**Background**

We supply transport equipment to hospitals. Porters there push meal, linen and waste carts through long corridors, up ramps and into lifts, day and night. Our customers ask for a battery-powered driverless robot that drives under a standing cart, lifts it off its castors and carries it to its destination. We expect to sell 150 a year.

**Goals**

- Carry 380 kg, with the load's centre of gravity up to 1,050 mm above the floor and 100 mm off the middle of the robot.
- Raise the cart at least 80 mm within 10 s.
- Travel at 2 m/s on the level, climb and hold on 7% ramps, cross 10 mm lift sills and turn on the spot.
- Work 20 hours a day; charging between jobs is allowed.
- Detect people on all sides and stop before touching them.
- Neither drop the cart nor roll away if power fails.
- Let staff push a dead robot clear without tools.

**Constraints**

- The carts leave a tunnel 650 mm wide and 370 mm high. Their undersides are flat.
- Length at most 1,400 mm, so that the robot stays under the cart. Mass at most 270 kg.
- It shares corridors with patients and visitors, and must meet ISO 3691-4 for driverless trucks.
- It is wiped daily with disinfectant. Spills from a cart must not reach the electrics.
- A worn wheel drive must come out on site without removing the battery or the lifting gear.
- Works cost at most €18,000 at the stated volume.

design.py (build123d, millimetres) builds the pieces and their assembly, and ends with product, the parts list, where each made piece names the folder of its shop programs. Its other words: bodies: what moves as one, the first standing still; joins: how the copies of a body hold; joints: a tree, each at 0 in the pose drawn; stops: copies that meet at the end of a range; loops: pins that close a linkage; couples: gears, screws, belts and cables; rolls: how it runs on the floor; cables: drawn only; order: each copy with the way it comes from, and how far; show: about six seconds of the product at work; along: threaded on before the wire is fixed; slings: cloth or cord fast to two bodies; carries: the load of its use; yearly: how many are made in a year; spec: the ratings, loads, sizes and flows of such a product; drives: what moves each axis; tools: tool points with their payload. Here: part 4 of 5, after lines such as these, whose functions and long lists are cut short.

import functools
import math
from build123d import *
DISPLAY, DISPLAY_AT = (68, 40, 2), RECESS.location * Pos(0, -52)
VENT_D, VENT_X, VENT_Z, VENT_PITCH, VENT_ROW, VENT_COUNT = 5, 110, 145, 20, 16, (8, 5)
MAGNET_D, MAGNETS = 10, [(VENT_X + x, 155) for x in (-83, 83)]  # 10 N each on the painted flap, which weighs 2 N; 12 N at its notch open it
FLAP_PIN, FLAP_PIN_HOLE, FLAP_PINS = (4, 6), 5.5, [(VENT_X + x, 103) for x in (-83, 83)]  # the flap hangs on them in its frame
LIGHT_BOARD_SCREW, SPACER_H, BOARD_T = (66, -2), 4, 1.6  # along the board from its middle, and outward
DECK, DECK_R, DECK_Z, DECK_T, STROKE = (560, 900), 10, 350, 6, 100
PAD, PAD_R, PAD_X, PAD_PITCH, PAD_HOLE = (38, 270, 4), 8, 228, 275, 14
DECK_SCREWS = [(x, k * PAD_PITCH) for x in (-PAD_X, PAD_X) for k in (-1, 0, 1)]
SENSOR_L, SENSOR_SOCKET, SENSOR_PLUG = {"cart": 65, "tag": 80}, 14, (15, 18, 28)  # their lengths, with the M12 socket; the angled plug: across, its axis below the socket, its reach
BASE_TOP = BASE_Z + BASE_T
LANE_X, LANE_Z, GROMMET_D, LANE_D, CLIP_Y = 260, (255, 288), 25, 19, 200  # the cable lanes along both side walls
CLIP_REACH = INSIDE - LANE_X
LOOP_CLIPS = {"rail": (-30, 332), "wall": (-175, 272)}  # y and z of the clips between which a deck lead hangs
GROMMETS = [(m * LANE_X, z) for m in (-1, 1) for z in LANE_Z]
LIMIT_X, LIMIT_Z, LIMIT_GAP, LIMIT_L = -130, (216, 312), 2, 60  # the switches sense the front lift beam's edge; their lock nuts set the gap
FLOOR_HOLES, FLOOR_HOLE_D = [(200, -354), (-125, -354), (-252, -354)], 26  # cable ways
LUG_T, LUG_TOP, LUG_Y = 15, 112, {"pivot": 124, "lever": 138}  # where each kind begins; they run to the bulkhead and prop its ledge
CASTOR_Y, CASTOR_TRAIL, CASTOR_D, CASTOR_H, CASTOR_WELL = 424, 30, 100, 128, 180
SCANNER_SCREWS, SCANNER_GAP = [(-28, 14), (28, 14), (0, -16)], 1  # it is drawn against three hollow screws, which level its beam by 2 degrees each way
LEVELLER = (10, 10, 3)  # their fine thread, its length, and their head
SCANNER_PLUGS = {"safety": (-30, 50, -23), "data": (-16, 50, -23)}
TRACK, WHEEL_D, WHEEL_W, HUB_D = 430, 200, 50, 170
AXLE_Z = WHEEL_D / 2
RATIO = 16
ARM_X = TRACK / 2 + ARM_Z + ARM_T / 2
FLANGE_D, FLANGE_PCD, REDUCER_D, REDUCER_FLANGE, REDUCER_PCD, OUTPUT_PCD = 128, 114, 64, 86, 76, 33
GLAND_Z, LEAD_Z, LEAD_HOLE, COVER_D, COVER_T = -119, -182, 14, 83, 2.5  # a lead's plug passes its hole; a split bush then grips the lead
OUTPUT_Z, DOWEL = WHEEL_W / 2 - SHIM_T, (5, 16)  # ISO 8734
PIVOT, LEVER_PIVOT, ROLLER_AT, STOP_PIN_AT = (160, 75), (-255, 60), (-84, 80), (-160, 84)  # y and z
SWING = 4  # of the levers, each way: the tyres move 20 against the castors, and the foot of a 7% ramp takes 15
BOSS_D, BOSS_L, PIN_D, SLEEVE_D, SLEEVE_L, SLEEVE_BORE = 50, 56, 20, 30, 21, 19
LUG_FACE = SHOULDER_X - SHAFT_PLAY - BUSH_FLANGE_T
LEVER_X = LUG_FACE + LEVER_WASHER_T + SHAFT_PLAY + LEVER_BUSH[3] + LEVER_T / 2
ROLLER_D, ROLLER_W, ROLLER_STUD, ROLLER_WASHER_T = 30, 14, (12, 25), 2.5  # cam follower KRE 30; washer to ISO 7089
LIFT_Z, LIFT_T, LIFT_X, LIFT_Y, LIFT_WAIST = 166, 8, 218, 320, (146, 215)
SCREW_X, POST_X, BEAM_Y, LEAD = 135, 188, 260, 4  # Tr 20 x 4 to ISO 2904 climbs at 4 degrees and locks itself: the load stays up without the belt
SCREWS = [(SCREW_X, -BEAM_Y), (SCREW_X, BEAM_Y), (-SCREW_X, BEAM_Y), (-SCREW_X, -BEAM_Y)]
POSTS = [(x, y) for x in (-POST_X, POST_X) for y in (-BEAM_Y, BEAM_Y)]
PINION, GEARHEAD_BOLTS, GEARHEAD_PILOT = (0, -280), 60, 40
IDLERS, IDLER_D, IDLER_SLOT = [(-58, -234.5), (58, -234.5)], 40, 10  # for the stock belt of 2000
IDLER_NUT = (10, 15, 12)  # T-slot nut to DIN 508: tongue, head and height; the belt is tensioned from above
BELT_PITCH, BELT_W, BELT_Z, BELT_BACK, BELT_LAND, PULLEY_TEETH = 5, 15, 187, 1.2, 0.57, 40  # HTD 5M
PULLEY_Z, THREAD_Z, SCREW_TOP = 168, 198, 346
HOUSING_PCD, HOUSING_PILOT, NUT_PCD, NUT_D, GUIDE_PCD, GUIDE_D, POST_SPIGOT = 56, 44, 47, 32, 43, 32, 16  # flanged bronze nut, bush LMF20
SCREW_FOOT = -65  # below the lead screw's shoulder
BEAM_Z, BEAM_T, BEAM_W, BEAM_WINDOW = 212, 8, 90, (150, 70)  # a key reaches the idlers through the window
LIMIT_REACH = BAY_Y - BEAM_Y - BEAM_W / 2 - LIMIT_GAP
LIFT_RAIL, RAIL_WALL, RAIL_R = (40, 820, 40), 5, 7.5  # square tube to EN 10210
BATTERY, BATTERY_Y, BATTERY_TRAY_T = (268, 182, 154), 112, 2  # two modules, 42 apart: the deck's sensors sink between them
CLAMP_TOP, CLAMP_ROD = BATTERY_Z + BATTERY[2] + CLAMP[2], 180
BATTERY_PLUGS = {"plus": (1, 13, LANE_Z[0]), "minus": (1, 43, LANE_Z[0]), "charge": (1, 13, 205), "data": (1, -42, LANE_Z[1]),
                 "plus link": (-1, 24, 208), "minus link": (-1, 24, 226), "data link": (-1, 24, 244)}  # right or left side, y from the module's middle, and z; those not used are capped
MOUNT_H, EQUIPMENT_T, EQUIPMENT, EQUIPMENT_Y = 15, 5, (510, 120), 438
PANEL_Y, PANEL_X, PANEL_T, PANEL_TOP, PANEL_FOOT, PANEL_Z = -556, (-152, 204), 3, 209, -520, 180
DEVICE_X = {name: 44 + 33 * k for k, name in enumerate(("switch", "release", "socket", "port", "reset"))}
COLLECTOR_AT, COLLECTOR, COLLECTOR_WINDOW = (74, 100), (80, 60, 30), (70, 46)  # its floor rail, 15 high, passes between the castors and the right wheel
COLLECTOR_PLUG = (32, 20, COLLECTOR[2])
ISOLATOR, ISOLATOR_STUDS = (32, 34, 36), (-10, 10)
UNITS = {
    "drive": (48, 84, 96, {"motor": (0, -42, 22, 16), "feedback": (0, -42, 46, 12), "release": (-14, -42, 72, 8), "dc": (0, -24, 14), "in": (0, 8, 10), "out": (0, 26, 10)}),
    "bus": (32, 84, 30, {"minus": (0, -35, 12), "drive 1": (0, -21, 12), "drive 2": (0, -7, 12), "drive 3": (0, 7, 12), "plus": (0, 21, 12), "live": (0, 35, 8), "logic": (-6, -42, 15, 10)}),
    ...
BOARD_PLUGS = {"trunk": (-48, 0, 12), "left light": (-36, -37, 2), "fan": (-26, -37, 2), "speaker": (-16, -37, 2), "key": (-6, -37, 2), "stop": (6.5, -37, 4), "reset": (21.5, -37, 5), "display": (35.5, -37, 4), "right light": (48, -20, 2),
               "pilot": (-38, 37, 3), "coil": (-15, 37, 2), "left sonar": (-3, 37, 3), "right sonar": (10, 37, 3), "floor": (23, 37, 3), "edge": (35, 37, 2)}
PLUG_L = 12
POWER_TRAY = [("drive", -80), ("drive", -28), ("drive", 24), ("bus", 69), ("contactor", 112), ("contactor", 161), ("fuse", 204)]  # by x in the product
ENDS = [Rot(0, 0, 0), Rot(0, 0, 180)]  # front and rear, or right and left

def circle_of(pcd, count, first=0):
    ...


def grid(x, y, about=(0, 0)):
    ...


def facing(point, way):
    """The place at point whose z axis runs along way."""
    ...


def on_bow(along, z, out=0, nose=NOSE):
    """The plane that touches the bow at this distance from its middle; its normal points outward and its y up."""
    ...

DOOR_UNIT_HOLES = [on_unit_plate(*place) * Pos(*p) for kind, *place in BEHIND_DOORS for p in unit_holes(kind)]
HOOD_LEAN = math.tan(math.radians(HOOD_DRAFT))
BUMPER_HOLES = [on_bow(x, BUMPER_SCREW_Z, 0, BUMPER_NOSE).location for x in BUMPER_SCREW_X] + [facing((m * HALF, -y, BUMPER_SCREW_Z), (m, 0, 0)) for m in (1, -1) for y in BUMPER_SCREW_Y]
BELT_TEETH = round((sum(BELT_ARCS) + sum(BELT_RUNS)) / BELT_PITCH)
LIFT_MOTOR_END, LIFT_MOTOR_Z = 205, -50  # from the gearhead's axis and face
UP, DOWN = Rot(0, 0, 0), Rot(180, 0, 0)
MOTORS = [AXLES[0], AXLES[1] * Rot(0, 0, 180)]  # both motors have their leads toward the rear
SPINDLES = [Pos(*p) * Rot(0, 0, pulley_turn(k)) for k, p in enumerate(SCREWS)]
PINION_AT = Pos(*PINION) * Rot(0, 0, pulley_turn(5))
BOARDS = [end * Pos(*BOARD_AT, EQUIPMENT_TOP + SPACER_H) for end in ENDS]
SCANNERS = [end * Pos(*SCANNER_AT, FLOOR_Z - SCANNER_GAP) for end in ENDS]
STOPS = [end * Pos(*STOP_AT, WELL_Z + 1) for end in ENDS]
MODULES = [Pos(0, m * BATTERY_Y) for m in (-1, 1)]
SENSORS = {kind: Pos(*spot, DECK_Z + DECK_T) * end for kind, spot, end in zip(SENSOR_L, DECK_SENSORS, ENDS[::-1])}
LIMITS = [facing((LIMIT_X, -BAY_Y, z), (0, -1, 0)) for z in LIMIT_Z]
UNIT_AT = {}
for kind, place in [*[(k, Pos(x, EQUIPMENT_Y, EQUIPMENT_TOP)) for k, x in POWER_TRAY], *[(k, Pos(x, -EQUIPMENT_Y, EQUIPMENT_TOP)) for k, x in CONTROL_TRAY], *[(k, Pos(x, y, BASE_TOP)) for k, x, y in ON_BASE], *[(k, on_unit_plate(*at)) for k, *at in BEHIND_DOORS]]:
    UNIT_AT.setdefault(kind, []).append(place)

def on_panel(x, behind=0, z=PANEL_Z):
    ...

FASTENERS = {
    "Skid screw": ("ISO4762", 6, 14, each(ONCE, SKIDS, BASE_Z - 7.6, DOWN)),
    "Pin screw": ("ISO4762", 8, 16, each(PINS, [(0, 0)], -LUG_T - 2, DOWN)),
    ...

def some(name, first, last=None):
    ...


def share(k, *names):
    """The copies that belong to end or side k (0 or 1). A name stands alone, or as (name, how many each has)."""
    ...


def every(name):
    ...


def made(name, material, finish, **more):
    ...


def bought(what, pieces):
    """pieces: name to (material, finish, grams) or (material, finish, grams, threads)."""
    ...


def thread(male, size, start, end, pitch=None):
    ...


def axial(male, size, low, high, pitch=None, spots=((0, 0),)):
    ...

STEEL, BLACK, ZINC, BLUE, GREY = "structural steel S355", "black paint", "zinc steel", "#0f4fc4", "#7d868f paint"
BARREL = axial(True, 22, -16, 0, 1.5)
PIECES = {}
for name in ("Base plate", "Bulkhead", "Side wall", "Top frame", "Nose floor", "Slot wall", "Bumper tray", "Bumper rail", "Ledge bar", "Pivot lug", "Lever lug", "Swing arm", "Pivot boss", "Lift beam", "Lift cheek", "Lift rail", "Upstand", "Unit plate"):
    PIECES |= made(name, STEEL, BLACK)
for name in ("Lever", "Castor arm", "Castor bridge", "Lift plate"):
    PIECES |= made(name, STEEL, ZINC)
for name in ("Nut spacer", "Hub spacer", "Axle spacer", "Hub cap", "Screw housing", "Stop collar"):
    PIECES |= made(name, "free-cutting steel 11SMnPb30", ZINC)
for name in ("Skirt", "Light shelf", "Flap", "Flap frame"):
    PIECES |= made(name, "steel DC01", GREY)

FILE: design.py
for entry in (
    made("Pivot shaft", "steel C45", ZINC), made("Lever pin", "steel C45", ZINC), made("Drive shim", "stainless steel 304", "stainless steel"), made("Ledge shim", "stainless steel 304", "stainless steel"),
    made("Guide post", "steel C45", "ground steel"), made("Rotor shaft", "steel C45", "bright steel"),
    made("Stub axle", "steel C45", "blackened steel"), made("End shield", "steel C45", "blackened steel"),
    made("Motor housing", "aluminium 6061-T6", "aluminium"), made("Wheel hub", "aluminium 6061-T6", "aluminium"),
    made("Control tray", "aluminium 5052-H32", "aluminium"), made("Power tray", "aluminium 5052-H32", "aluminium"),
    made("Bellows frame", "aluminium 5052-H32", "aluminium"),
    made("Tyre", "rubber NR", "#3a3a3c rubber"),
    made("Stop sleeve", "TPU", "black plastic"), made("Grip pad", "rubber EPDM", "#55575a rubber"),
    made("Skid", "acetal (POM)", "black plastic"), made("Brake cover", "PA6-GF30", "black plastic"),
    made("Wheel guard", "steel DC01", ZINC), made("Deck plate", "stainless steel 304", "stainless steel"),
    made("Battery tray", "steel DC01", ZINC), made("Battery clamp", STEEL, ZINC), made("Service panel", "steel DC01", BLACK),
    made("Hood", "ABS", BLUE + " plastic"), made("Light guide", "acrylic", "#ffffff plastic"),
    made("Side cover", "steel DC01", BLUE + " paint"), made("Side door", "steel DC01", "#c9ccd1 paint"),
    made("Interface board", "FR4", "green"), made("Light board", "FR4", "white"),
    {name: {"bought": f"{standard} M{size}x{length}"} for name, (standard, size, length, places) in FASTENERS.items()},
    {"Magnet": {"bought": f"MAGNET {MAGNET_D}x3"}, "Battery rod": {"bought": f"ROD M6x{CLAMP_ROD}"}, "Battery nut": {"bought": "ISO7040 M6"}},
    {"Lever washer": {"bought": f"ISO7089 M{PIN_D}"}, "Roller washer": {"bought": "ISO7089 M12"}, "Roller nut": {"bought": "ISO4035 M12x1.5"}},
    {"Rotor bearing inner": {"bought": "BEARING 6002"}, "Rotor bearing outer": {"bought": "BEARING 6002"}},
    bought("ball bearing 6817 2RS, 85 x 110 x 13, 19 kN", {"Wheel bearing inner": ("bearing steel", "ground steel", 100), "Wheel bearing outer": ("bearing steel", "ground steel", 170)}),
    bought("angular contact ball bearing 7202 B 2RS, 15 x 35 x 11", {"Thrust bearing inner": ("bearing steel", "ground steel", 14), "Thrust bearing outer": ("bearing steel", "ground steel", 31)}),
    bought("push-in rubber grommet, bore 19, for a 25 mm hole in 5 mm plate", {"Grommet": ("rubber", "black rubber", 4)}),
    bought("push-in rubber grommet, bore 22, for a 26 mm hole in 8 mm plate", {"Floor grommet": ("rubber", "black rubber", 3)}),
    bought("push-in rubber grommet, bore 8, for a 12 mm hole in 3 mm plate", {"Tray grommet": ("rubber", "black rubber", 1)}),
    bought("ribbed end plug for 40 x 40 x 5 tube", {"Tube plug": ("LDPE", "black plastic", 7)}),
    bought("self-adhesive nylon cable clip, bore 19", {"Cable clip": ("PA6", "black plastic", 3)}),
    bought("self-adhesive nylon cable clip that grips a 4 mm lead", {"Loop clip": ("PA6", "black plastic", 1.5)}),
    bought("split rubber strain-relief bush for a 6 mm lead in a 14 mm hole", {"Lead bush": ("rubber", "black rubber", 1.5)}),
    bought("flanged composite bush 35 x 39 x 16, flange 47", {"Pivot bush": ("steel with PTFE lining", "grey steel", 37)}),
    bought("flanged composite bush 20 x 23 x 16.5, flange 30", {"Lever bush": ("steel with PTFE lining", "grey steel", 16)}),
    bought("cam follower KRE 30 PP, 30 x 14, stud M12 x 1.5 with an eccentric collar 15 x 11, needle bearing, sealed, 9.7 kN static", {
        "Roller stud": ("bearing steel", "ground steel", 52, axial(True, 12, -ROLLER_STUD[1], -12, 1.5)), "Roller ring": ("bearing steel", "ground steel", 40)}),
    bought("hardened dowel pin 12 m6 x 32, steel, ISO 8734", {"Heel dowel": ("hardened steel", "ground steel", 28)}),
    bought("hollow levelling screw M10 x 1, bore 5.5, with a locking patch", {"Leveller": ("steel", ZINC, 6, axial(True, LEVELLER[0], 0, LEVELLER[1], 1))}),
    bought("weld pin 4 x 6, ISO 13918 UT, steel", {"Flap pin": ("steel", GREY, 0.6)}),
    bought("parallel key DIN 6885 A 8 x 7 x 45", {"Shaft key": ("steel C45", "bright steel", 19)}), bought("large washer ISO 7093 M12", {"Shaft washer": ("steel", ZINC, 22)}),
    bought("hardened dowel pin 5 m6 x 16, steel, ISO 8734", {"Drive dowel": ("hardened steel", "ground steel", 2.4)}),
    bought("wave spring for a 6002 bearing, 26.5 x 31.5, 3 high, 60 N at 1 high", {"Wave spring": ("spring steel", "blackened steel", 0.7)}),
    bought("shaft circlip DIN 471 85 x 3, groove 81.5 x 3.15", {"Axle circlip": ("spring steel", "blackened steel", 36)}),
    bought("planetary reducer size 64, two stages, 16:1, flange output, 50 N m rated, 100 N m peak", {
        "Reducer case": ("steel", "blackened steel", 800), "Reducer input": ("steel", "bright steel", 30),
        "Reducer output": ("steel", "bright steel", 570, axial(False, 6, OUTPUT_Z, OUTPUT_Z - 12, spots=circle_of(OUTPUT_PCD, 6)))}),
    bought("frameless brushless motor 85 x 23, bore 51, 48 V, 750 W, 2.4 N m at 3000 rpm and 19 A, 6.7 N m peak", {
        "Motor stator": ("laminated silicon steel", "steel", 290), "Motor windings": ("copper, potted", "copper", 170), "Motor rotor": ("steel ring with neodymium magnets", "nickel", 190)}),
    bought("parallel key DIN 6885 A 4 x 4 x 12", {"Rotor key": ("steel C45", "bright steel", 1.4)}),
    bought("parallel key DIN 6885 A 5 x 5 x 16", {"Pulley key": ("steel C45", "bright steel", 2.9)}),
    bought("spring-applied brake 2 N m, 24 V 15 W, bore 11, 75 x 32, with safety encoder of 4096 lines, and separate outputs for drive and speed monitor", {
        "Brake body": ("mild steel S235", ZINC, 640), "Brake disc": ("steel hub and disc with linings", "black linings", 70),
        "Encoder body": ("aluminium", "black paint", 45), "Encoder hub": ("steel", "bright steel", 8)}),
    bought("brass cable gland M16 x 1.5 for 8 mm cable", {"Motor gland": ("brass", "nickel", 22, axial(True, 16, -7, 0, 1.5))}),
    bought("radial shaft seal 90 x 105 x 7, NBR", {"Hub seal": ("rubber NBR", "black rubber", 25)}),
    bought("twin-wheel swivel castor 100 mm, 128 high, crowned polyurethane treads, each wheel on its own ball bearings, plate 100 x 85, 300 kg", {
        "Castor plate": ("steel", ZINC, 700), "Castor fork": ("steel", ZINC, 1100), "Castor wheel": ("polyurethane on aluminium", "#3a3a3c plastic", 380)}),
    bought("trapezoidal lead screw Tr 20 x 4 with flanged bronze nut, self-locking, greased, thread 148 long, ends machined and flange tapped to order", {
        "Lead screw": ("steel C45", "bright steel", 410, axial(True, 15, SCREW_FOOT, SCREW_FOOT + 11, 1)),
        "Lead nut": ("bronze", "bronze", 280, axial(False, 6, 0, -10, spots=circle_of(NUT_PCD, 4, 45)))}),
    bought("lock nut KM2, M15 x 1, self-locking", {"Lock nut": ("steel", "blackened steel", 10, axial(False, 15, -5, 0, 1))}),
    bought(f"flanged HTD 5M pulley with a turned-down hub, {PULLEY_TEETH} teeth, for a 15 mm belt, bore 15 with keyway", {"Pulley": ("aluminium 6061", "aluminium", 180)}),
    bought(f"timing belt HTD 5M, 15 wide, endless, {BELT_TEETH * BELT_PITCH} long, {BELT_TEETH} teeth", {"Belt": ("rubber", "black rubber", 100)}),
    bought("smooth idler pulley 40 x 20 with two ball bearings, on a sleeve for an M8 screw", {"Idler axle": ("steel", ZINC, 40), "Idler roller": ("aluminium", "aluminium", 70)}),
    bought("T-slot nut DIN 508 M8 x 10", {"Idler nut": ("steel", "blackened steel", 13, axial(False, 8, -IDLER_NUT[2] / 2, IDLER_NUT[2] / 2))}),
    bought("servo gear motor 48 V 400 W 11 A, 3000 rpm, with 24 V brake, encoder and right-angle gearbox 16:1, 18 N m", {
        "Lift motor": ("aluminium and steel", BLACK, 3400, axial(False, 5, 0, -10, spots=grid(GEARHEAD_BOLTS, GEARHEAD_BOLTS))),
        "Lift motor shaft": ("steel", "bright steel", 130, axial(False, 6, THREAD_Z - 0.5 - LIFT_Z, THREAD_Z - 12.5 - LIFT_Z))}),
    bought("large washer ISO 7093 M6", {name: ("steel", ZINC, 2.8) for name in ("Pinion washer", "Skid washer")}), bought("large washer ISO 7093 M8", {name: ("steel", ZINC, 6.2) for name in ("Large washer", "Pin washer")}),
    bought("self-aligning linear ball bearing, 0.5 degrees, with round flange, sizes of LMF20UU, 882 N", {"Linear bush": ("bearing steel", "ground steel", 180)}),
    bought(f"inductive cart sensor M30 x 1.5, {SENSOR_L['cart']} long, 24 V, with an angled M12 plug", {"Cart sensor": ("brass", "black plastic", 130, axial(True, 30, -DECK_T, 0, 1.5))}),
    bought(f"RFID read head 13.56 MHz, M30 x 1.5, {SENSOR_L['tag']} long, 24 V, with an angled M12 plug", {"Tag reader": ("brass", "black plastic", 150, axial(True, 30, -DECK_T, 0, 1.5))}),
    bought(f"inductive safety switch M12 x 1, {LIMIT_L} long, 4 mm, 24 V, two monitored outputs, PL d", {"Lift switch": ("brass", "nickel", 35, axial(True, 12, -LIMIT_REACH, 0, 1))}),
    bought("ultrasonic sensor M18 x 1, 24 V", {"Ultrasonic sensor": ("brass", "black plastic", 30, axial(True, 18, -30, 0, 1))}),
    bought("optical floor sensor M18 x 1, 24 V", {"Floor sensor": ("brass", "black plastic", 30, axial(True, 18, -30, 0, 1))}),
    bought("rectangular folding bellows 542 x 880, coated fabric, 22 to 140 high, with hook-and-loop cuffs", {"Bellows": ("fabric", "black fabric", 450)}),
    bought("lithium iron phosphate battery module 51.2 V 30 Ah, 60 A peak, for use in parallel, with protection, manager, thermistor and a charge plug, fused 50 A, which wakes it after a cut-off", {"Battery": ("steel case with cells", "#2b2f36 paint", 12500)}),
    bought("self-adhesive closed-cell EPDM sponge tape 10 x 7, soft, 550 long", {"Hood seal": ("foam", "black foam", 5)}),
    bought("charging collector for a floor rail, two sprung shoes, 60 V 40 A", {"Collector": ("PA6", "black plastic", 250), "Collector shoe": ("copper alloy", "copper", 72)}),
    bought("antistatic strap, conductive rubber, with a brass eyelet", {"Earth strap": ("rubber", "black rubber", 4)}),
    bought("anti-vibration mount 15 x 15, M4 stud and M4 socket", {"Tray mount": ("steel", "black rubber", 7, axial(True, 4, -7, 0) + axial(False, 4, MOUNT_H, MOUNT_H - 7))}),
    bought("servo drive 48 V, 25 A, 60 A peak, inrush limiter, safe torque off, brake output with a release input, CANopen", {"Servo drive": ("aluminium", "#30343a paint", 480)}),
    bought("two-pole bus block 60 V 150 A, with fused outputs", {"Bus block": ("PA6 and brass", "grey plastic", 150)}),
    bought("DC contactor 100 A, coil 24 V, with mirror contact", {"Contactor": ("PA6 and copper", "black plastic", 300)}),
    bought("two-pole DC contactor 60 A, coil 24 V, sealed to IP65", {"Charge contactor": ("PA6 and copper", "black plastic", 300)}),
    bought("diode module 60 V, two inlets of 16 A, each with its own 16 A fuse, and a pilot relay, sealed to IP65", {"Charging diodes": ("aluminium", "aluminium", 220)}),
    bought("buffer battery 24 V 2 Ah, NiMH, with charger, fuse and terminals for a loop of switches, sealed to IP65", {"Release battery": ("PC case with cells", "grey plastic", 650)}),
    bought("fuse 100 A 80 V in its holder", {"Main fuse": ("PA6 and copper", "black plastic", 80)}),
    bought("safety controller 24 V, two channels, with a speed monitor for two encoders and fused 24 V outputs", {"Safety controller": ("PC", "#f2c200 plastic", 420)}),
    bought("fanless navigation computer 24 V 25 W, with Ethernet, CANopen master and RS-485", {"Computer": ("aluminium", "#30343a paint", 950)}),
    bought("wireless LAN client 2.4 and 5 GHz with a six-port Ethernet switch and inner aerials, 24 V 6 W", {"Radio": ("PC", "grey plastic", 260)}),
    bought("DC converter 48 V to 24 V, 15 A, fused, sealed to IP65", {"Converter": ("aluminium", "aluminium", 450)}),
    bought("tilt sensor and gyro 24 V, CAN, sealed to IP65", {"Tilt sensor": ("aluminium", "aluminium", 50)}),
    bought("aluminium spacer 3.2 x 6 x 4", {"Spacer": ("aluminium", "aluminium", 0.2)}),
    bought("safety laser scanner 275 degrees, protective field 3 m, 24 V 4 W, with scan data by Ethernet", {
        "Scanner": ("aluminium", "#f2c200 paint", 560, axial(False, 5, 0, -10, spots=SCANNER_SCREWS)), "Scanner window": ("PC", "black plastic", 100), "Scanner display": ("PC", "#dfe3e6 plastic", 5)}),
    bought("key switch 22 mm, 24 V", {"Key switch": ("PA6", "black plastic", 35, BARREL)}),
    bought("battery isolator 22 mm, 60 V 100 A", {"Isolator": ("PA6", "red plastic", 110, axial(True, 22, 0, 9, 1.5))}),
    bought("charging socket 22 mm, three poles, 60 V 16 A", {"Charging socket": ("PA6", "black plastic", 25, BARREL)}),
    bought("Ethernet panel socket 22 mm", {"Service port": ("PA6", "black plastic", 20, BARREL)}),
    bought("lit push button 22 mm, 24 V", {"Reset button": ("PA6", "#2fae5a plastic", 20, BARREL)}),
    bought("hold-to-run push button 22 mm, three positions, off-on-off, spring return, 24 V 2 A", {"Brake release button": ("PA6", "#f2c200 plastic", 20, BARREL)}),
    bought("panel display 68 x 40 for a 22 mm hole, four digits, 5 V", {"Code display": ("PC", "#eceef0 plastic", 22, BARREL)}),
    bought("panel nut M22 x 1.5", {name: ("PA6", "grey plastic", 2, axial(False, 22, 0, 4, 1.5)) for name in ("Panel nut", "Stop nut", "Display nut")}),
    bought("plastic finger guard for 40 mm fans", {"Guard": ("PA6", "black plastic", 2)}),
    bought("fan 40 x 20, 24 V 2 W", {"Fan": ("PBT", "black plastic", 30)}), bought("cased speaker 40 mm, 8 ohm 2 W", {"Speaker": ("ABS", "black plastic", 40)}),
    bought("safety switching edge 32 x 18, 8k2, bent to shape, on its carrier, with end caps", {
        "Bumper": ("rubber EPDM", "#17181c rubber", 380),
        "Bumper carrier": ("aluminium", "aluminium", 200, [thread(False, 4, hole.position, (hole * Pos(0, 0, 8)).position) for hole in BUMPER_HOLES])}),
    bought("legend disc for an emergency stop, 52 mm", {"Stop legend": ("PC", "#f2c200 plastic", 2)}),
    bought("emergency stop button 22 mm, 38 mm head, pull release, 3 NC", {
        "Stop button": ("PA6", "black plastic", 14, BARREL), "Stop head": ("PA6", "#c4121f plastic", 16), "Stop contacts": ("PA6", "grey plastic", 28)}),
):
    PIECES |= entry
for name in ("Belt", "Axle circlip", "Bellows", "Grommet", "Floor grommet", "Tray grommet", "Lead bush"):
    PIECES[name]["flexible"] = True
for name in ("Side screw", "Hood screw"):  # A2, as the covers are wiped down
    PIECES[name]["finish"] = "stainless steel"

SIDES, WAYS = ("right", "left"), ("front", "rear")
BODIES, JOINTS, JOINS, COUPLES, STOP_PAIRS, DRIVES, ROLLING = {"frame": ["Base plate-1"]}, [], [], [], [], [], []


def joint(name, kind, on, at, axis, members, **more):
    BODIES[name] = members
    JOINTS.append({"name": name, "type": kind, "on": on, "moves": name, "at": list(at), "axis": list(axis), **more})


def join(how, first, others):
    JOINS.extend([first, other, how] for other in others)


ON_ARM = ("Swing arm", "Castor arm", "Heel screw", ("Heel dowel", 2), ("Lead bush", 2), "Pivot boss", "Shaft key", "Shaft washer", "Shaft screw", "Stub axle", "Reducer case", "Reducer screw", "Motor housing", "Motor screw", "Motor stator", "Motor windings", ("Rotor bearing outer", 2), "Wave spring",
          "End shield", "Shield screw", "Brake body", "Brake screw", "Encoder body", "Brake cover", "Brake cover screw", "Motor gland", ("Wheel bearing inner", 2), "Axle spacer", "Axle circlip")
ON_BRIDGE = ("Castor bridge", "Bridge screw", "Castor plate", "Castor screw")
# Loaded, a castor needs 630 N to mount a 5 mm step and 990 N for a 10 mm lift sill; at a friction of 0.6 the tyres then push straight with 2080 N, or 1040 with the load 100 to one side
# The drives swing the loaded castors round at standstill with about their rated torque, and on a floor of high grip with a second of peak torque
joint("lever", "hinge", "frame", (LEVER_X, *LEVER_PIVOT), (1, 0, 0), [*share(0, *ON_BRIDGE), *[copy for name in ("Lever", "Lever bush", "Roller stud", "Roller washer", "Roller nut") for copy in some(name, 1, 2)]], range=[-SWING, SWING])
joint("bogie", "hinge", "frame", (LUG_FACE - LUG_T / 2, *PIVOT), (1, 0, 0), ["Pivot shaft-1", *share(0, *ON_ARM), *share(1, *ON_ARM), *share(1, *ON_BRIDGE)])
STOP_PAIRS += [{"joint": "lever", "at": at, "between": ["Lever-1", "Stop sleeve-1"]} for at in (-SWING, SWING)]
LOOPS = [{"between": ["bogie", "right roller"], "at": [ARM_X, *ROLLER_AT], "axis": [1, 0, 0], "type": "slot", "along": [0, 1, 0]}]
for k, (side, way, s) in enumerate(zip(SIDES, WAYS, (1, -1))):
    n, axle = k + 1, (s * TRACK / 2, 0, AXLE_Z)
    wheel, rotor = f"{side} wheel", f"{side} rotor"
    joint(wheel, "hinge", "bogie", axle, (1, 0, 0), share(k, "Wheel hub", "Tyre", ("Wheel bearing outer", 2), "Hub spacer", "Hub seal", "Hub cap", "Hub screw", "Drive shim", ("Drive dowel", 2), "Reducer output"))
    joint(rotor, "hinge", "bogie", axle, (1, 0, 0), share(k, "Rotor shaft", "Motor rotor", ("Rotor key", 2), ("Rotor bearing inner", 2), "Reducer input", "Brake disc", "Encoder hub"))
    joint(f"{side} roller", "hinge", "lever", (s * ARM_X, *ROLLER_AT), (1, 0, 0), share(k, "Roller ring"))
    joint(f"{way} swivel", "hinge", ("lever", "bogie")[k], (0, -s * CASTOR_Y, CASTOR_H - 12), (0, 0, 1), share(k, "Castor fork"))
    for hand, copy in zip(SIDES, share(k, ("Castor wheel", 2))):
        joint(f"{way} castor {hand}", "hinge", f"{way} swivel", (0, CASTOR_TRAIL - s * CASTOR_Y, CASTOR_D / 2), (1, 0, 0), [copy])
        ROLLING.append([f"{way} castor {hand}", copy])
    ROLLING.append([wheel, f"Tyre-{n}"])
    COUPLES.append({"follows": rotor, "drive": wheel, "ratio": RATIO, "between": share(k, "Reducer input", "Reducer output"), "unit": True})
    DRIVES.append({"joint": wheel, "by": share(k, "Motor stator", "Motor rotor"), "rated": 35, "peak": 95, "speed": 1146, "brake": True})  # 2 m/s; 615 kg take 27 N m up a 7% slope and 21 to hold there; the brake holds 32, which the light tyre passes on from a friction of 0.35
    # MAG fillet welds on the frames; the flap frame is spot welded and the light shelf TIG tacked at its tabs
    join("weld", "Base plate-1", share(k, "Bulkhead", "Pivot lug", "Lever lug", "Unit plate"))
    join("weld", "Bulkhead-1", share(k, "Unit plate"))
    join("weld", f"Lever lug-{n}", ["Bulkhead-1", f"Ledge bar-{1 + k}"])
    join("weld", f"Pivot lug-{n}", ["Bulkhead-2", f"Ledge bar-{4 - k}"])
    join("weld", f"Bulkhead-{n}", share(k, ("Ledge bar", 2), "Bumper tray", "Nose floor") + some("Side wall", 1, 2))
    join("weld", f"Bumper tray-{n}", share(k, "Bumper rail", "Slot wall"))
    join("weld", f"Nose floor-{n}", share(k, "Slot wall") + some("Side wall", 1, 2))
    join("weld", "Top frame-1", share(k, "Side wall", "Bulkhead", "Upstand"))  # the gutter's seams are stitched, and sealed between the stitches after coating
    join("weld", f"Upstand-{n}", some("Side wall", 1, 2))
    join("glue", f"Hood-{n}", share(k, "Hood seal"))
    join("weld", f"Swing arm-{n}", share(k, "Pivot boss"))
    join("weld", f"Lift beam-{n}", share(k, ("Lift cheek", 2)))
    join("weld", f"Lift rail-{n}", some("Lift cheek", 1, 4))
    join("weld", f"Skirt-{n}", share(k, "Light shelf", "Flap frame"))
    join("press", f"Lift rail-{n}", share(k, ("Tube plug", 2)))
    join("press", f"Pivot lug-{n}", share(k, "Pivot bush"))
    join("press", f"Lever-{n}", share(k, "Lever bush"))
    join("press", f"Reducer output-{n}", share(k, ("Drive dowel", 2)))
    join("press", f"Rotor shaft-{n}", share(k, ("Rotor bearing inner", 2)))
    join("press", f"Wheel hub-{n}", share(k, "Hub seal", ("Wheel bearing outer", 2)))
    join("glue", f"Rotor shaft-{n}", share(k, "Motor rotor", "Encoder hub"))
    join("glue", f"Motor housing-{n}", share(k, "Motor stator"))
    join("glue", f"Castor arm-{n}", share(k, ("Heel dowel", 2)))  # with retaining compound, as their holes run through
    join("overmould", f"Tyre-{n}", share(k, "Wheel hub"))
    join("glue", f"Side wall-{n}", share(k, ("Cable clip", 4)) + share(k + 2, "Loop clip"))
    join("glue", f"Lift rail-{n}", share(k, "Loop clip"))
    join("weld", f"Flap-{n}", share(k, ("Flap pin", len(FLAP_PINS))))
    join("glue", f"Flap frame-{n}", share(k, ("Magnet", len(MAGNETS))))
    join("magnet", f"Flap-{n}", share(k, ("Magnet", len(MAGNETS))))
for k, spot in enumerate(DECK_SCREWS):
    join("glue", "Deck plate-1", some("Grip pad", k + 1))
join("glue", "Bellows-1", ["Top frame-1", "Bellows frame-1"])  # by hook-and-loop tape, whose other half is stuck on
# The deck closes to 6 mm over the covers, so it sinks only while both scanners' fields are clear, and with the spoken warning
joint("lift", "slide", "frame", (*POSTS[0], BEAM_Z), (0, 0, 1), ["Deck plate-1", "Bellows frame-1", *some("Tube plug", 1, 4), "Cart sensor-1", "Tag reader-1", *some("Grip pad", 1, 6), *some("Lift beam", 1, 2), *some("Lift cheek", 1, 4), *some("Lift rail", 1, 2), *some("Loop clip", 1, 2), *some("Lead nut", 1, 4), *some("Linear bush", 1, 4), *every("Nut screw"), *every("Guide screw"), *every("Deck screw")], range=[0, STROKE])
STOP_PAIRS += [{"joint": "lift", "at": 0, "between": ["Linear bush-1", "Guide post-1"]}, {"joint": "lift", "at": STROKE, "between": ["Linear bush-1", "Stop collar-1"]}]
DRIVES.append({"joint": "lift", "by": ["Lift motor-1", "Lift motor shaft-1"], "rated": 7000, "peak": 10000, "speed": 12.5, "brake": True})  # set by the servo drive's current limit, to spare the belt; deck and cart take 4200, which is 7 N m at 40% efficiency
for k, spot in enumerate(SCREWS):
    n = k + 1
    joint(f"screw {n}", "hinge", "frame", (*spot, LIFT_Z - 9), (0, 0, 1), share(k, "Lead screw", "Nut spacer", "Lock nut", "Pulley", "Pulley key", ("Thrust bearing inner", 2)))
    COUPLES.append({"follows": f"screw {n}", "drive": "lift", "ratio": -360 / LEAD, "between": share(k, "Lead screw", "Lead nut"), "unit": True})
COUPLES += [{"follows": f"screw {n}", "drive": "screw 1", "between": [f"Pulley-{n}", "Pulley-1"], "belt": "Belt-1"} for n in (2, 3, 4)]
joint("pinion", "hinge", "frame", (*PINION, LIFT_Z), (0, 0, 1), ["Lift motor shaft-1", "Pulley-5", "Pulley key-5", "Pinion washer-1", "Pinion screw-1"])
COUPLES.append({"follows": "pinion", "drive": "screw 1", "between": ["Pulley-5", "Pulley-1"], "belt": "Belt-1"})
for k, spot in enumerate(IDLERS):
    joint(f"idler {k + 1}", "hinge", "frame", (*spot, BELT_Z), (0, 0, 1), share(k, "Idler roller"))
    COUPLES.append({"follows": f"idler {k + 1}", "drive": "pinion", "between": [f"Idler roller-{k + 1}", "Pulley-5"], "belt": "Belt-1", "crossed": True})


# ---- Order of assembly
ABOVE, BELOW = (0, 0, 1), (0, 0, -1)


def put(names, way=None, travel=60, **more):
    return {"put": names, **({"from": list(way), "travel": travel} if way else {}), **more}


def aside(name, steps, way, travel, **more):
    """A group that is built on the bench and then put in."""
    return [{"group": name, "steps": steps}, put(["@" + name], way, travel, **more)]


def drive_steps(k, out, back):
    n, first, second = k + 1, 2 * k + 1, 2 * k + 2
    bearing = lambda name, i: [f"{name} bearing inner-{i}", f"{name} bearing outer-{i}"]
    rotor = [put(share(k, "Rotor shaft")), put(share(k, "Motor rotor"), back, 110), put(bearing("Rotor", first), out, 40), put(bearing("Rotor", second), back, 70), put(share(k, ("Rotor key", 2)), (0, out[0], 0), 20)]
    motor = [put(share(k, "Motor housing")), put(share(k, "Motor stator", "Motor windings"), back, 70), put(share(k, "Motor gland"), (0, 1, 0), 20), *aside(f"rotor {n}", rotor, back, 100)]
    wheel = [put(share(k, "Wheel hub")), put(share(k, "Tyre"), in_place="poured"), put(share(k, "Hub seal"), back, 20), put(bearing("Wheel", first), out), put(share(k, "Hub spacer", "Axle spacer"), out), put(bearing("Wheel", second), out)]
    return [put(share(k, "Swing arm")), put(share(k, "Pivot boss"), out), put(share(k, "Stub axle"), back, 90),
            put(share(k, "Reducer case", "Reducer input", "Reducer output"), back, 100), put(share(k, "Reducer screw"), back), put(share(k, ("Drive dowel", 2)), out, 20),
            *aside(f"motor {n}", motor, back, 60), put(share(k, "Motor screw"), back, 120), put(share(k, "Wave spring"), back, 70), put(share(k, "End shield"), back, 70), put(share(k, "Shield screw"), back),
            put(share(k, "Brake body", "Brake disc", "Encoder body", "Encoder hub"), back, 60), put(share(k, "Brake screw"), back), put(share(k, "Brake cover"), back), put(share(k, "Brake cover screw"), back), put([f"Lead bush-{first}"], (0, 1, 0), 20), put([f"Lead bush-{second}"], (0, -1, 0), 20),
            *aside(f"wheel {n}", wheel, out, 70), put(share(k, "Axle circlip"), out, 20), put(share(k, "Drive shim"), out, 20), put(share(k, "Hub cap"), out, 30), put(share(k, "Hub screw"), out, 30)]


def lever_steps(k, out, back):
    return [put(share(k, "Lever")), put(share(k, "Lever bush"), back, 30), put(share(k, "Roller stud", "Roller ring"), out, 40), put(share(k, "Roller washer"), back, 20), put(share(k, "Roller nut"), back, 20)]


def lift_base_steps():
    steps = [put(["Lift plate-1"])]
    for k in range(len(SCREWS)):
        pair = [[f"Thrust bearing {part}-{2 * k + i}" for part in ("inner", "outer")] for i in (1, 2)]
        steps += aside(f"screw bearing {k + 1}", [put(share(k, "Screw housing")), put(pair[0], ABOVE, 30), put(pair[1], ABOVE, 30)], BELOW, 30)
    steps += [put(every("Housing screw"), BELOW), put(some("Pulley", 1, 4), ABOVE)]
    for k in range(len(SCREWS)):
        steps += aside(f"spindle {k + 1}", [put(share(k, "Lead screw", "Lead nut")), put(share(k, "Pulley key"), SPINDLES[k].x_axis.direction, 40)], ABOVE, 80)
    return steps + [
        put(some("Nut spacer", 1, 4), BELOW), put(some("Lock nut", 1, 4), BELOW), *aside("lift motor", [put(["Lift motor-1", "Lift motor shaft-1"]), put(["Pulley key-5"], PINION_AT.x_axis.direction, 40)], BELOW, 60), put(every("Gearhead screw"), ABOVE),
        put(["Pulley-5"], ABOVE), put(["Pinion washer-1"], ABOVE), put(every("Pinion screw"), ABOVE), put(some("Guide post", 1, 4), ABOVE),
        *[put(share(k, "Idler axle", "Idler roller"), ABOVE) for k in (0, 1)], put(some("Idler nut", 1, 2), BELOW), put(every("Idler screw"), ABOVE), put(some("Large washer", 1, 4), BELOW), put(every("Post screw"), BELOW),
        put(["Belt-1"], in_place="wound")]  # it is endless, and is laid over the pulleys while the idlers are slack


def panel_steps(k, out, back):
    devices = share(k, "Brake release button", "Charging socket", "Service port", "Reset button")
    nuts = share(k, ("Panel nut", len(DEVICE_X)))
    switch = [put(["Isolator-1"], back), put(nuts[:1], out)] if k else [put(["Key switch-1"], out), put(nuts[:1], back)]
    return [put(share(k, "Service panel")), *switch, put(devices, out), put(nuts[1:], back), put(share(k, "Fan", "Speaker"), out), put(share(k, ("Guard", 2)), out), put(share(k, "Fan screw"), out)]


def tray_steps(k, units, screws):
    return [put([("Control tray-1", "Power tray-1")[k]]), put(units, ABOVE), put(every(screws), ABOVE, 120), put(share(k, ("Spacer", 4)), ABOVE), put(share(k, "Interface board"), ABOVE), put(share(k, "Board screw"), ABOVE)]


def skirt_steps(k, out, back):
    return [put(share(k, "Skirt")), put(share(k, "Flap frame"), back), put(share(k, "Light shelf"), ABOVE), put(share(k, ("Magnet", len(MAGNETS))), back), put(share(k, ("Light guide", 2)), ABOVE), put(share(k, "Light guide screw"), ABOVE),
            put(share(k + 2, ("Spacer", 4)), ABOVE), put(share(k, ("Light board", 2)), ABOVE), put(share(k, "Light board screw"), ABOVE)]


def hood_steps(k):
    out = (ENDS[k] * DISPLAY_AT).z_axis.direction
    return [put(share(k, "Hood")), put(share(k, "Hood seal"), BELOW, 120), put(share(k, "Code display"), out), put(share(k, "Display nut"), -out, 120), put(share(k, "Stop legend"), ABOVE), put(share(k, "Stop button", "Stop head"), ABOVE), put(share(k, "Stop nut"), BELOW, 120), put(share(k, "Stop contacts"), BELOW, 120)]


BOTH = [(k, (s, 0, 0), (-s, 0, 0), (0, -s, 0), (0, s, 0)) for k, s in enumerate((1, -1))]  # out and in at a side, out and in at an end
ORDER = [put(["Base plate-1"]), put(some("Bulkhead", 1, 2), ABOVE), put(some("Pivot lug", 1, 2) + some("Lever lug", 1, 2) + some("Unit plate", 1, 2), ABOVE, 320), put(some("Ledge bar", 1, 4), ABOVE, 200)]
for k, out, back, ahead, behind in BOTH:
    ORDER += [*aside(f"{WAYS[k]} tray", [put(share(k, "Bumper tray")), put(share(k, "Bumper rail"), BELOW), put(share(k, "Slot wall"), ABOVE)], ahead, 60), put(share(k, "Nose floor"), ABOVE, 200)]
ORDER += [put(share(k, "Side wall"), out) for k, out, *rest in BOTH] + [put(["Top frame-1"], ABOVE, 120), put(some("Upstand", 1, 2), ABOVE), put(some("Skid", 1, 4), BELOW), put(some("Skid washer", 1, 4), BELOW), put(every("Skid screw"), BELOW)]
for k, out, back, *rest in BOTH:  # levers and castor arms go down into the bay, and nose first through the bulkheads
    ORDER += [*aside(f"{SIDES[k]} lever", lever_steps(k, out, back), None, 0, path=[[0, 175, 0], [0, 0, 320]]), put(share(k, "Lever washer"), ABOVE, 70), put(share(k, "Stop sleeve"), out, 140),
              put(share(k, ("Lever pin", 2)), out, 160), put(share(k, ("Pin washer", 2)), back, 20), put(share(k, "Pin screw"), back, 30),
              *aside(f"{SIDES[k]} castor arm", [put(share(k, "Castor arm")), put(share(k, ("Heel dowel", 2)), out, 40)], None, 0, path=[[0, -180, 0], [0, 0, 320]]), put(share(k, "Pivot bush"), out, 30)]
ORDER += [put(["Pivot shaft-1"], (1, 0, 0), 500), put(some("Shaft key", 1, 2), path=[[0, 8, 0], [0, 0, 60]])]
for k, out, back, *rest in BOTH:
    ORDER += [*aside(f"{SIDES[k]} drive", drive_steps(k, out, back), out, 290), put(share(k, "Shaft washer"), out, 100), put(share(k, "Shaft screw", "Heel screw"), out, 110),
              put(share(k, "Wheel guard"), ABOVE, 320), put(share(k, "Wheel guard screw"), ABOVE, 320)]
for k, out, back, ahead, behind in BOTH:
    ORDER += [put(share(k, ("Grommet", len(GROMMETS))), ahead, 30), put(share(k, ("Floor grommet", 3), "Tray grommet"), BELOW, 20), put(share(k, ("Cable clip", 4)) + share(k + 2, "Loop clip"), back, 30),
              put(share(k, "Castor bridge"), path=[[0, 0, 40], [0, ahead[1] * 220, 0]]), put(share(k, "Bridge screw"), ABOVE, 40),
              put(share(k, "Castor plate", "Castor fork", ("Castor wheel", 2)), BELOW, 150), put(share(k, "Castor screw"), BELOW, 150), put(share(k, ("Leveller", len(SCANNER_SCREWS))), ABOVE, 30),
              put(share(k, ("Ultrasonic sensor", 2)), ahead, 120), put(share(k, "Floor sensor"), BELOW), put(share(k, "Scanner", "Scanner window", "Scanner display"), ahead, 160), put(share(k, "Scanner screw"), ABOVE, 40)]
ORDER += [put(["Collector-1", *some("Collector shoe", 1, 2)], ABOVE, 340), put(["Charge contactor-1", "Tilt sensor-1"], ABOVE, 320), put(every("Base unit screw"), ABOVE, 320), put(["Earth strap-1"], BELOW), put(every("Strap screw"), BELOW),
          put(some("Ledge shim", 1, 4), ABOVE, 200), *aside("lift base", lift_base_steps(), ABOVE, 260), put(every("Lift plate screw"), ABOVE, 200), put(some("Battery tray", 1, 2), ABOVE, 200), put(some("Battery", 1, 2), ABOVE, 200), put(some("Battery rod", 1, 4), ABOVE, 200), put(some("Battery clamp", 1, 2), ABOVE), put(some("Battery nut", 1, 4), ABOVE),
          put(some("Lift switch", 1, 2), (0, -1, 0), 220)]
for k, out, back, ahead, behind in BOTH:
    units = [*some("Servo drive", 1, 3), "Bus block-1", *some("Contactor", 1, 2), "Main fuse-1"] if k else ["Safety controller-1", "Computer-1", "Radio-1"]
    ORDER += [put(share(k, ("Tray mount", 4)), ABOVE, 30), *aside(f"{WAYS[k]} electrics", tray_steps(k, units, ("Control screw", "Power screw")[k]), None, 0, path=[[0, 0, 2], [0, ahead[1] * 260, 0]]), put(share(k, "Tray screw"), ABOVE, 30),
              *aside(f"{WAYS[k]} panel", panel_steps(k, ahead, behind), ahead, 120), put(share(k, "Panel screw"), ABOVE, 90)]
ORDER += [*aside("lift frame", [put(["Lift beam-1"]), put(some("Lift cheek", 1, 2), ABOVE), put(some("Lift rail", 1, 2), ABOVE), put(some("Lift cheek", 3, 4), BELOW, 140), put(["Lift beam-2"], BELOW),
                               put(["Tube plug-1", "Tube plug-3"], (0, -1, 0), 20), put(["Tube plug-2", "Tube plug-4"], (0, 1, 0), 20), *[put(share(k, "Loop clip"), back, 30) for k, out, back, *rest in BOTH], *[put(share(k, ("Linear bush", 2)), path=[[0, 0, 40], [m * 50, 0, 0], [0, 0, 140]]) for k, m in enumerate((1, -1))], put(every("Guide screw"), ABOVE, 30)], ABOVE, 180),
          put(every("Nut screw"), ABOVE, 150), put(some("Stop collar", 1, 4), ABOVE), put(every("Collar screw"), ABOVE)]
for k, out, back, ahead, behind in BOTH:
    holes = share(k, "Bumper screw")
    ORDER += [put(share(k, "Bumper", "Bumper carrier"), ahead, 340), *[put([name], -(ENDS[k] * hole).z_axis.direction, 20) for name, hole in zip(holes, BUMPER_HOLES)],
              *aside(f"{WAYS[k]} skirt", skirt_steps(k, ahead, behind), ahead, 160), *aside(f"{WAYS[k]} flap", [put(share(k, "Flap")), put(share(k, ("Flap pin", len(FLAP_PINS))), behind, 20)], (ENDS[k] * on_bow(VENT_X, VENT_Z).location).z_axis.direction, 60), *aside(f"{WAYS[k]} hood", hood_steps(k), ABOVE, 150),
              put(share(k, "Hood screw")[:2], (out[0], 0, HOOD_LEAN), 20), put(share(k, "Hood screw")[2:], (back[0], 0, HOOD_LEAN), 20)]
for (k, out, *rest), units in zip(BOTH, (["Charging diodes-1", "Release battery-1"], ["Converter-1"])):  # through the side wall's arch, as in service
    screws = [name for name, hole in zip(every("Door unit screw"), DOOR_UNIT_HOLES) if hole.position.X * out[0] > 0]
    ORDER += [put(units, out, 80), put(screws, out, 80), put(share(k, "Side cover", "Side door"), out), put(share(k, "Side screw"), out, 20)]
ORDER += [put(["Bellows-1"], ABOVE), put(["Bellows frame-1"], ABOVE), *aside("deck", [put(["Deck plate-1"]), put(["Cart sensor-1", "Tag reader-1"], BELOW)], ABOVE, 120), put(every("Deck screw"), ABOVE), put(some("Grip pad", 1, 6), ABOVE)]

# ---- Cables
# Rails
#   51.2 V, 100 A: both battery modules, linked in parallel, main fuse, isolator, contactors 1 and 2 in series, bus block, three servo drives; minus straight to the bus block (16 mm2).
#   51.2 V, 10 A: ahead of the contactors, through the bus block's fused logic way, to the converter.
#   24 V, 15 A: converter, safety controller; from its fused outputs to computer, radio, scanners, drives' logic and brakes, contactor coils and both trunks.
#   24 V, 2 A: the release battery, which the converter keeps charged, to the wheel brakes alone.
#   5 V, 0.5 A: the regulator of each interface board, for its controller, amplifier and code display.
#   58 V, 40 A: floor rail, collector, charge contactor, the rear module's charge plug (6 mm2); the shoes are dead until docked.
#   58 V, 16 A: either charging socket, its own fuse and diode, the front module's charge plug (2.5 mm2). This needs no 24 V, so it charges a flat battery; no socket or shoe is fed back.
# Drivers and inputs
#   Left wheel, lift and right wheel motors (19, 11 and 19 A; 55 A peak): servo drives 1, 2 and 3, by four cores of 2.5 mm2 in a sleeve; each brake and encoder by that drive's feedback cable.
#   The drives' chain has the safety controller at one end (logic supply, safe torque off) and the computer at the other (CANopen: commands and odometry).
#   Stop buttons (two of their 3 NC), switching edges, reset buttons and key: interface board and trunk to the safety controller's two channels.
#   Scanners, both wheel encoders, both lift switches and the cart sensor: each by its own lead to the safety controller, which alone picks the scanners' fields, and tells the computer.
#   The encoders set the field's length, 2.6 m at 2 m/s. It is as wide as a cart unless the lower lift switch proves the deck down and the cart sensor is clear.
#   On a stop the drives brake at 1 m/s2, watched through the encoders; then the safety controller takes the torque off, drops the brakes and opens both contactors.
#   If that ramp or the supply fails, the spring brakes drop at once and give about as much. Down a 7% slope they give 0.35 m/s2, so the robot keeps to 1 m/s there.
#   Brake release, hold-to-run: release battery, its fuse, the third contacts of both stop buttons in series, either release button, the release inputs of both wheel drives.
#   No relay or timer lies in that loop: letting go, pressing right through or either stop button drops the brakes. One person holds it while another pushes a dead robot clear.
#   Both ends have the same board, so its coil plug stays empty at the front, and its key and pilot plugs at the rear.
#   Lights, fan, speaker, display, ultrasonic and floor sensors: the interface board of their end; charge contactor's coil: the rear board.
#   The diodes' pilot relay tells the front board that a charger is plugged in, and the robot then stays where it is.
#   Tag reader, tilt sensor, battery managers and the boards' RS-485, passed on from the trunks: the computer.
#   Computer, safety controller, both scanners' data and service ports: the radio's Ethernet switch.
# At a mean of 150 W a 20-hour day takes the battery's 3 kWh; the robot charges on the floor rail between jobs.
BEND = 3.5  # radius of a bend, in diameters
RED, DARK, ORANGE, SIGNAL, ETHERNET, YELLOW = "red rubber", "black rubber", "#e8731a rubber", "grey rubber", "#2fae5a rubber", "#f2c200 rubber"
CABLES = []


def to(x=None, y=None, z=None):
    """A corner; what is left out stays as it was."""
    return x, y, z


def terminal(place, point, way=(0, 0, 1)):
    there = place * facing(point, way)
    return there.position, there.z_axis.direction


def socket(kind, name, k=0):
    *spot, d = UNITS[kind][3][name]
    point, way = (spot, Vector(0, spot[1]).normalized()) if len(spot) == 3 else ((*spot, UNITS[kind][2]), Vector(0, 0, 1))
    return terminal(UNIT_AT[kind][k], Vector(point) + way * PLUG_L, way)


def battery_plug(name, k=1):
    m, y, z = BATTERY_PLUGS[name]
    return terminal(MODULES[k], (m * (BATTERY[0] / 2 + PLUG_L), y, z), (m, 0, 0))

def scanner_plug(k, name):
    return terminal(SCANNERS[k], Vector(SCANNER_PLUGS[name]) + Vector(0, PLUG_L), (0, 1, 0))


def board_plug(k, name):
    return terminal(BOARDS[k], (*BOARD_PLUGS[name][:2], BOARD_T))


def device(k, name):
    return terminal(ENDS[k] * on_panel(DEVICE_X[name]), (0, 0, -24), (0, 0, -1))


def cable(d, finish, start, corners, end, frame=UP, body="frame", carried=0):
    """From one terminal round the corners, given in frame, and straight into the other. The first points, so many as carried, move with body."""
    points = [start[0]]
    for corner in corners:
        last = (frame.inverse() * Pos(points[-1])).position
        points.append((frame * Pos(*[old if new is None else new for old, new in zip(last, corner)])).position)
    before = end[0] + end[1] * (points[-1] - end[0]).dot(end[1])
    points += [before, end[0]] if (before - points[-1]).length > 0.1 else [end[0]]
    ways = [(b - a).normalized() for a, b in zip(points, points[1:])]
    through = [(points[0], ways[0])]
    for point, a, b in zip(points[1:], ways, ways[1:]):
        half = math.radians(a.get_angle(b)) / 2
        reach, middle = BEND * d * math.tan(half), point + (b - a).normalized() * BEND * d * (1 / math.cos(half) - 1)
        through += [(point - a * reach, a), (middle, (a + b).normalized()), (point + b * reach, b)]
    through.append((points[-1], ways[-1]))
    through = [p for k, p in enumerate(through) if k in (0, len(through) - 1) or (p[0] - through[k - 1][0]).length > 1.5 and (p[0] - points[-1]).length > 1.5]
    CABLES.append({"d": d, "finish": finish, "through": [[body if k < carried else "frame", [round(v, 1) for v in p], [round(v, 3) for v in way]] for k, (p, way) in enumerate(through)]})


LOWER, UPPER = LANE_Z
STUDS = [terminal(ENDS[1] * on_panel(DEVICE_X["switch"], PANEL_T), (x, ISOLATOR[1] / 2 + PLUG_L, -ISOLATOR[2] / 2), (0, 1, 0)) for x in ISOLATOR_STUDS]
# Supply: the modules' links on the left, and the rest along the right side
for d, finish, name in ((8, RED, "plus link"), (8, DARK, "minus link"), (5, SIGNAL, "data link")):
    cable(d, finish, battery_plug(name, 0), [to(x=-175)], battery_plug(name))
cable(8, RED, battery_plug("plus"), [to(x=LANE_X + 4.5), to(y=418)], socket("fuse", "in"))
cable(8, DARK, battery_plug("minus"), [to(x=LANE_X - 4.5), to(y=372)], socket("bus", "minus"))
cable(8, RED, socket("fuse", "out"), [to(z=242)], STUDS[0])
cable(8, RED, STUDS[1], [to(z=262)], socket("contactor", "a", 1))
cable(8, RED, socket("contactor", "b", 1), [to(z=256)], socket("contactor", "a", 0))
cable(8, RED, socket("contactor", "b", 0), [to(z=256)], socket("bus", "plus"))
for k, z in enumerate((318, 309, 299.5)):
    cable(8, DARK, socket("bus", f"drive {k + 1}"), [to(z=z)], socket("drive", "dc", k))
cable(4, RED, socket("contactor", "tap", 1), [to(z=242), to(x=115, y=476)], socket("bus", "live"))
cable(7, DARK, socket("bus", "logic"), [to(y=348), to(x=50, y=305, z=140), to(x=30, y=285, z=50), to(x=0, y=225), to(y=-75), to(x=-66, y=-150), to(z=136), to(x=-243)], socket("converter", "in"))
cable(7, DARK, socket("converter", "out"), [to(y=-154), to(x=-76, z=157), to(y=-355), to(z=275)], socket("safety", "feed"))
# Charging
cable(7, DARK, device(0, "socket"), [to(y=-515), to(x=102, y=-490), to(y=-378), to(x=80, y=-348, z=157), to(y=-148), to(x=170), to(x=237, z=168)], socket("diodes", "front"))
cable(7, DARK, device(1, "socket"), [to(y=380), to(x=0, y=352, z=160), to(y=300), to(z=62), to(x=26, y=262), to(x=22, y=236, z=50), to(x=12, y=170), to(y=-60), to(x=62, y=-126), to(z=152), to(x=180), to(x=253, z=168)], socket("diodes", "rear"))
cable(7, DARK, socket("diodes", "out"), [to(y=-135), to(x=190, y=-99, z=205)], battery_plug("charge", 0))
cable(4, SIGNAL, socket("diodes", "pilot"), [to(y=-157), to(x=200), to(x=160, z=157), to(x=88), to(y=-338), to(x=118, y=-360, z=200)], board_plug(0, "pilot"))
cable(8, DARK, terminal(Pos(*COLLECTOR_AT, BASE_TOP), Vector(COLLECTOR_PLUG) + Vector(0, 0, PLUG_L)), [to(z=130)], socket("contactor", "b", 2))
cable(8, DARK, socket("contactor", "a", 2), [to(z=142), to(x=108, y=205), to(x=180, y=170, z=148), to(y=125, z=205)], battery_plug("charge"))
# Brake release; its leads cross over the right lever, and those for the rear run along the base plate, between the motors
cable(4, DARK, socket("converter", "release"), [to(y=-137), to(x=-200), to(x=-160, z=156), to(x=40), to(x=70, z=146), to(x=180), to(x=225, z=132)], socket("release", "feed"))
STOP_LOOP = [terminal(stop, (-9, 0, -44), (0, 0, -1)) for stop in STOPS]
cable(4, SIGNAL, socket("release", "front button"), [to(y=-151), to(x=215), to(x=180, z=148), to(x=66), to(y=-300, z=157), to(y=-348), to(x=92, y=-378, z=180), to(y=-498), to(x=DEVICE_X["release"], y=-516)], device(0, "release"))
cable(4, YELLOW, socket("release", "front stop"), [to(y=-144), to(x=215), to(x=180, z=148), to(x=56), to(y=-300, z=157), to(y=-345), to(x=93, y=-385, z=194), to(y=-455), to(z=243)], STOP_LOOP[0])
for name, finish, y, z, x, lane, onward, end in (
    ("rear button", SIGNAL, -151, 141, 80, -26, [to(x=-89, y=296), to(z=168), to(y=345), to(x=-110, y=365, z=192), to(y=496), to(x=-DEVICE_X["release"], y=516, z=PANEL_Z)], device(1, "release")),
    ("left", DARK, -144, 141, 80, -20, [to(x=-66, y=296), to(z=175), to(y=350), to(z=235)], socket("drive", "release", 0)),
    ("rear stop", YELLOW, -151, 134, 100, -14, [to(x=-55, y=308), to(z=197), to(y=364), to(x=-110), to(y=455, z=204), to(z=243)], STOP_LOOP[1]),
    ("right", DARK, -144, 134, 100, -8, [to(x=-45, y=296), to(z=175), to(y=350), to(z=235)], socket("drive", "release", 2)),
):
    cable(4, finish, socket("release", name), [to(y=y), to(x=215), to(x=180, z=z), to(x=x), to(z=BASE_TOP + 3), to(x=lane, y=lane / 2 - 58), to(y=200), *onward], end)
# Motors, through the rear bulkhead's window; the bow over the pivot shaft takes up the bogie's travel
for k, motor in ((0, MOTORS[1]), (2, MOTORS[0])):
    x = POWER_TRAY[k][1]
    cable(8, ORANGE, terminal(motor, (36, 0, GLAND_Z), (1, 0, 0)), [to(y=100), to(x=x, y=195, z=116), to(y=295, z=125), to(y=350, z=185)], socket("drive", "motor", k), body="bogie", carried=2)
    cable(6, ETHERNET, terminal(motor, (26, 0, LEAD_Z), (1, 0, 0)), [to(y=65), to(y=150, z=130), to(x=x, y=270, z=137), to(y=342, z=209)], socket("drive", "feedback", k), body="bogie", carried=2)
LIFT_PLUGS = [terminal(Pos(*PINION, LIFT_Z), (x, LIFT_MOTOR_END + PLUG_L, LIFT_MOTOR_Z), (0, 1, 0)) for x in (9, -9)]
cable(8, ORANGE, LIFT_PLUGS[0], [to(y=120), to(x=POWER_TRAY[1][1], y=295, z=125), to(y=350, z=185)], socket("drive", "motor", 1))
cable(6, ETHERNET, LIFT_PLUGS[1], [to(y=120), to(x=POWER_TRAY[1][1], y=270, z=137), to(y=342, z=209)], socket("drive", "feedback", 1))
# Safety and control, along the left side
cable(8, SIGNAL, socket("safety", "front"), [to(z=290)], board_plug(0, "trunk"))
cable(8, SIGNAL, socket("safety", "rear"), [to(z=UPPER + 5), to(x=-LANE_X), to(y=EQUIPMENT_Y)], board_plug(1, "trunk"))
cable(6, YELLOW, socket("safety", "scan front"), [to(z=257), to(x=-257), to(z=190), to(x=FLOOR_HOLES[2][0], y=FLOOR_HOLES[2][1] - 3)], scanner_plug(0, "safety"))
cable(6, YELLOW, socket("safety", "scan rear"), [to(z=UPPER - 3.5), to(x=4.5 - LANE_X), to(y=358), to(x=222), to(z=200), to(x=-FLOOR_HOLES[2][0], y=3 - FLOOR_HOLES[2][1], z=170)], scanner_plug(1, "safety"))
cable(6, SIGNAL, socket("safety", "drives"), [to(z=UPPER - 3.5), to(x=-4.5 - LANE_X), to(y=456), to(x=-150, z=294)], socket("drive", "in", 0))
for k in (0, 1):
    cable(6, SIGNAL, socket("drive", "out", k), [to(z=293)], socket("drive", "in", k + 1))
    cable(4, DARK, socket("safety", f"coil {k + 1}"), [to(z=LOWER - 3), to(x=5 - 10 * k - LANE_X), to(y=348 + 8 * k), to(x=175 - 70 * k), to(y=400, z=280)], socket("contactor", "coil", 1 - k))
for name, motor, corners in (("left encoder", MOTORS[1], [to(x=-50, y=-110), to(y=-240), to(y=-295, z=157), to(y=-338), to(x=-76, z=178)]),
                             ("right encoder", MOTORS[0], [to(x=48, y=-105), to(y=-190, z=70), to(x=-44), to(y=-290), to(z=157), to(y=-364), to(x=-62, z=190)])):
    end = socket("safety", name)
    cable(6, YELLOW, terminal(motor, (-26, 0, LEAD_Z), (-1, 0, 0)), [to(y=-62), *corners, to(x=end[0].X)], end, body="bogie", carried=2)
for name, switch, corners in zip(("deck down", "deck up"), LIMITS, ([to(z=252)], [])):
    cable(4, YELLOW, terminal(switch, (0, 0, LIMIT_L - LIMIT_REACH)), [to(y=-384), *corners], socket("safety", name))
cable(6, DARK, socket("safety", "power"), [to(z=258)], socket("computer", "power"))
cable(4, DARK, socket("safety", "radio"), [to(y=-508)], socket("radio", "power"))
cable(4, SIGNAL, socket("safety", "boards"), [to(y=-508)], socket("computer", "boards"))
cable(5, SIGNAL, socket("computer", "drives"), [to(z=UPPER - 2.5), to(y=-378), to(x=LANE_X - 4), to(y=464), to(x=150, z=293)], socket("drive", "out", 2))
cable(5, ETHERNET, scanner_plug(0, "data"), [to(y=-410), to(x=FLOOR_HOLES[2][0] + 5, y=FLOOR_HOLES[2][1] + 4), to(z=175), to(x=-225, y=-345, z=203), to(x=-120), to(x=-95, y=-366)], socket("radio", "scan front"))
cable(5, ETHERNET, scanner_plug(1, "data"), [to(y=410), to(x=-FLOOR_HOLES[2][0] - 5, y=-FLOOR_HOLES[2][1] - 4), to(z=190), to(x=273, z=225), to(y=375, z=UPPER - 2.5), to(x=LANE_X + 4, y=345), to(y=-433)], socket("radio", "scan rear"))
cable(5, ETHERNET, socket("safety", "net"), [to(z=266)], socket("radio", "safety"))
cable(5, ETHERNET, socket("computer", "net"), [to(z=255)], socket("radio", "computer"))
cable(5, ETHERNET, socket("radio", "front"), [to(z=255), to(x=DEVICE_X["port"], y=-512)], device(0, "port"))
cable(5, ETHERNET, socket("radio", "rear"), [to(z=LOWER + 5), to(y=-372), to(x=-2 - LANE_X), to(y=480), to(x=-DEVICE_X["port"], y=512)], device(1, "port"))
cable(5, SIGNAL, battery_plug("data"), [to(x=LANE_X, z=UPPER + 4.5), to(y=-358)], socket("computer", "battery"))
cable(4, SIGNAL, socket("tilt", "lead"), [to(z=120), to(x=-86, y=-270, z=157), to(y=-346), to(z=244)], socket("computer", "tilt"))
# The deck's leads hang in a loop between two clips, which takes up the stroke; it ends 15 above the belt, and the wheel guard lies under it
for m, kind, finish, onward, end in ((-1, "cart", YELLOW, [to(x=-178), to(z=213)], socket("safety", "cart")), (1, "tag", SIGNAL, [to(x=130, z=246)], socket("computer", "tag"))):
    (rail_y, rail_z), (wall_y, wall_z) = LOOP_CLIPS.values()
    start = terminal(SENSORS[kind], (SENSOR_PLUG[2], 0, -SENSOR_L[kind] - SENSOR_PLUG[1]), (1, 0, 0))
    loop = [to(x=m * (PAD_X - LIFT_RAIL[0] / 2 - CLIP_REACH)), to(z=rail_z), to(y=rail_y - 22), to(z=240), to(y=-115), to(x=m * LANE_X, y=wall_y + 22, z=wall_z)]
    cable(4, finish, start, [*loop, to(y=-260), to(x=m * (LANE_X - 5), y=-300, z=LOWER + 3.5), to(y=-358), *onward], end, body="lift", carried=10)
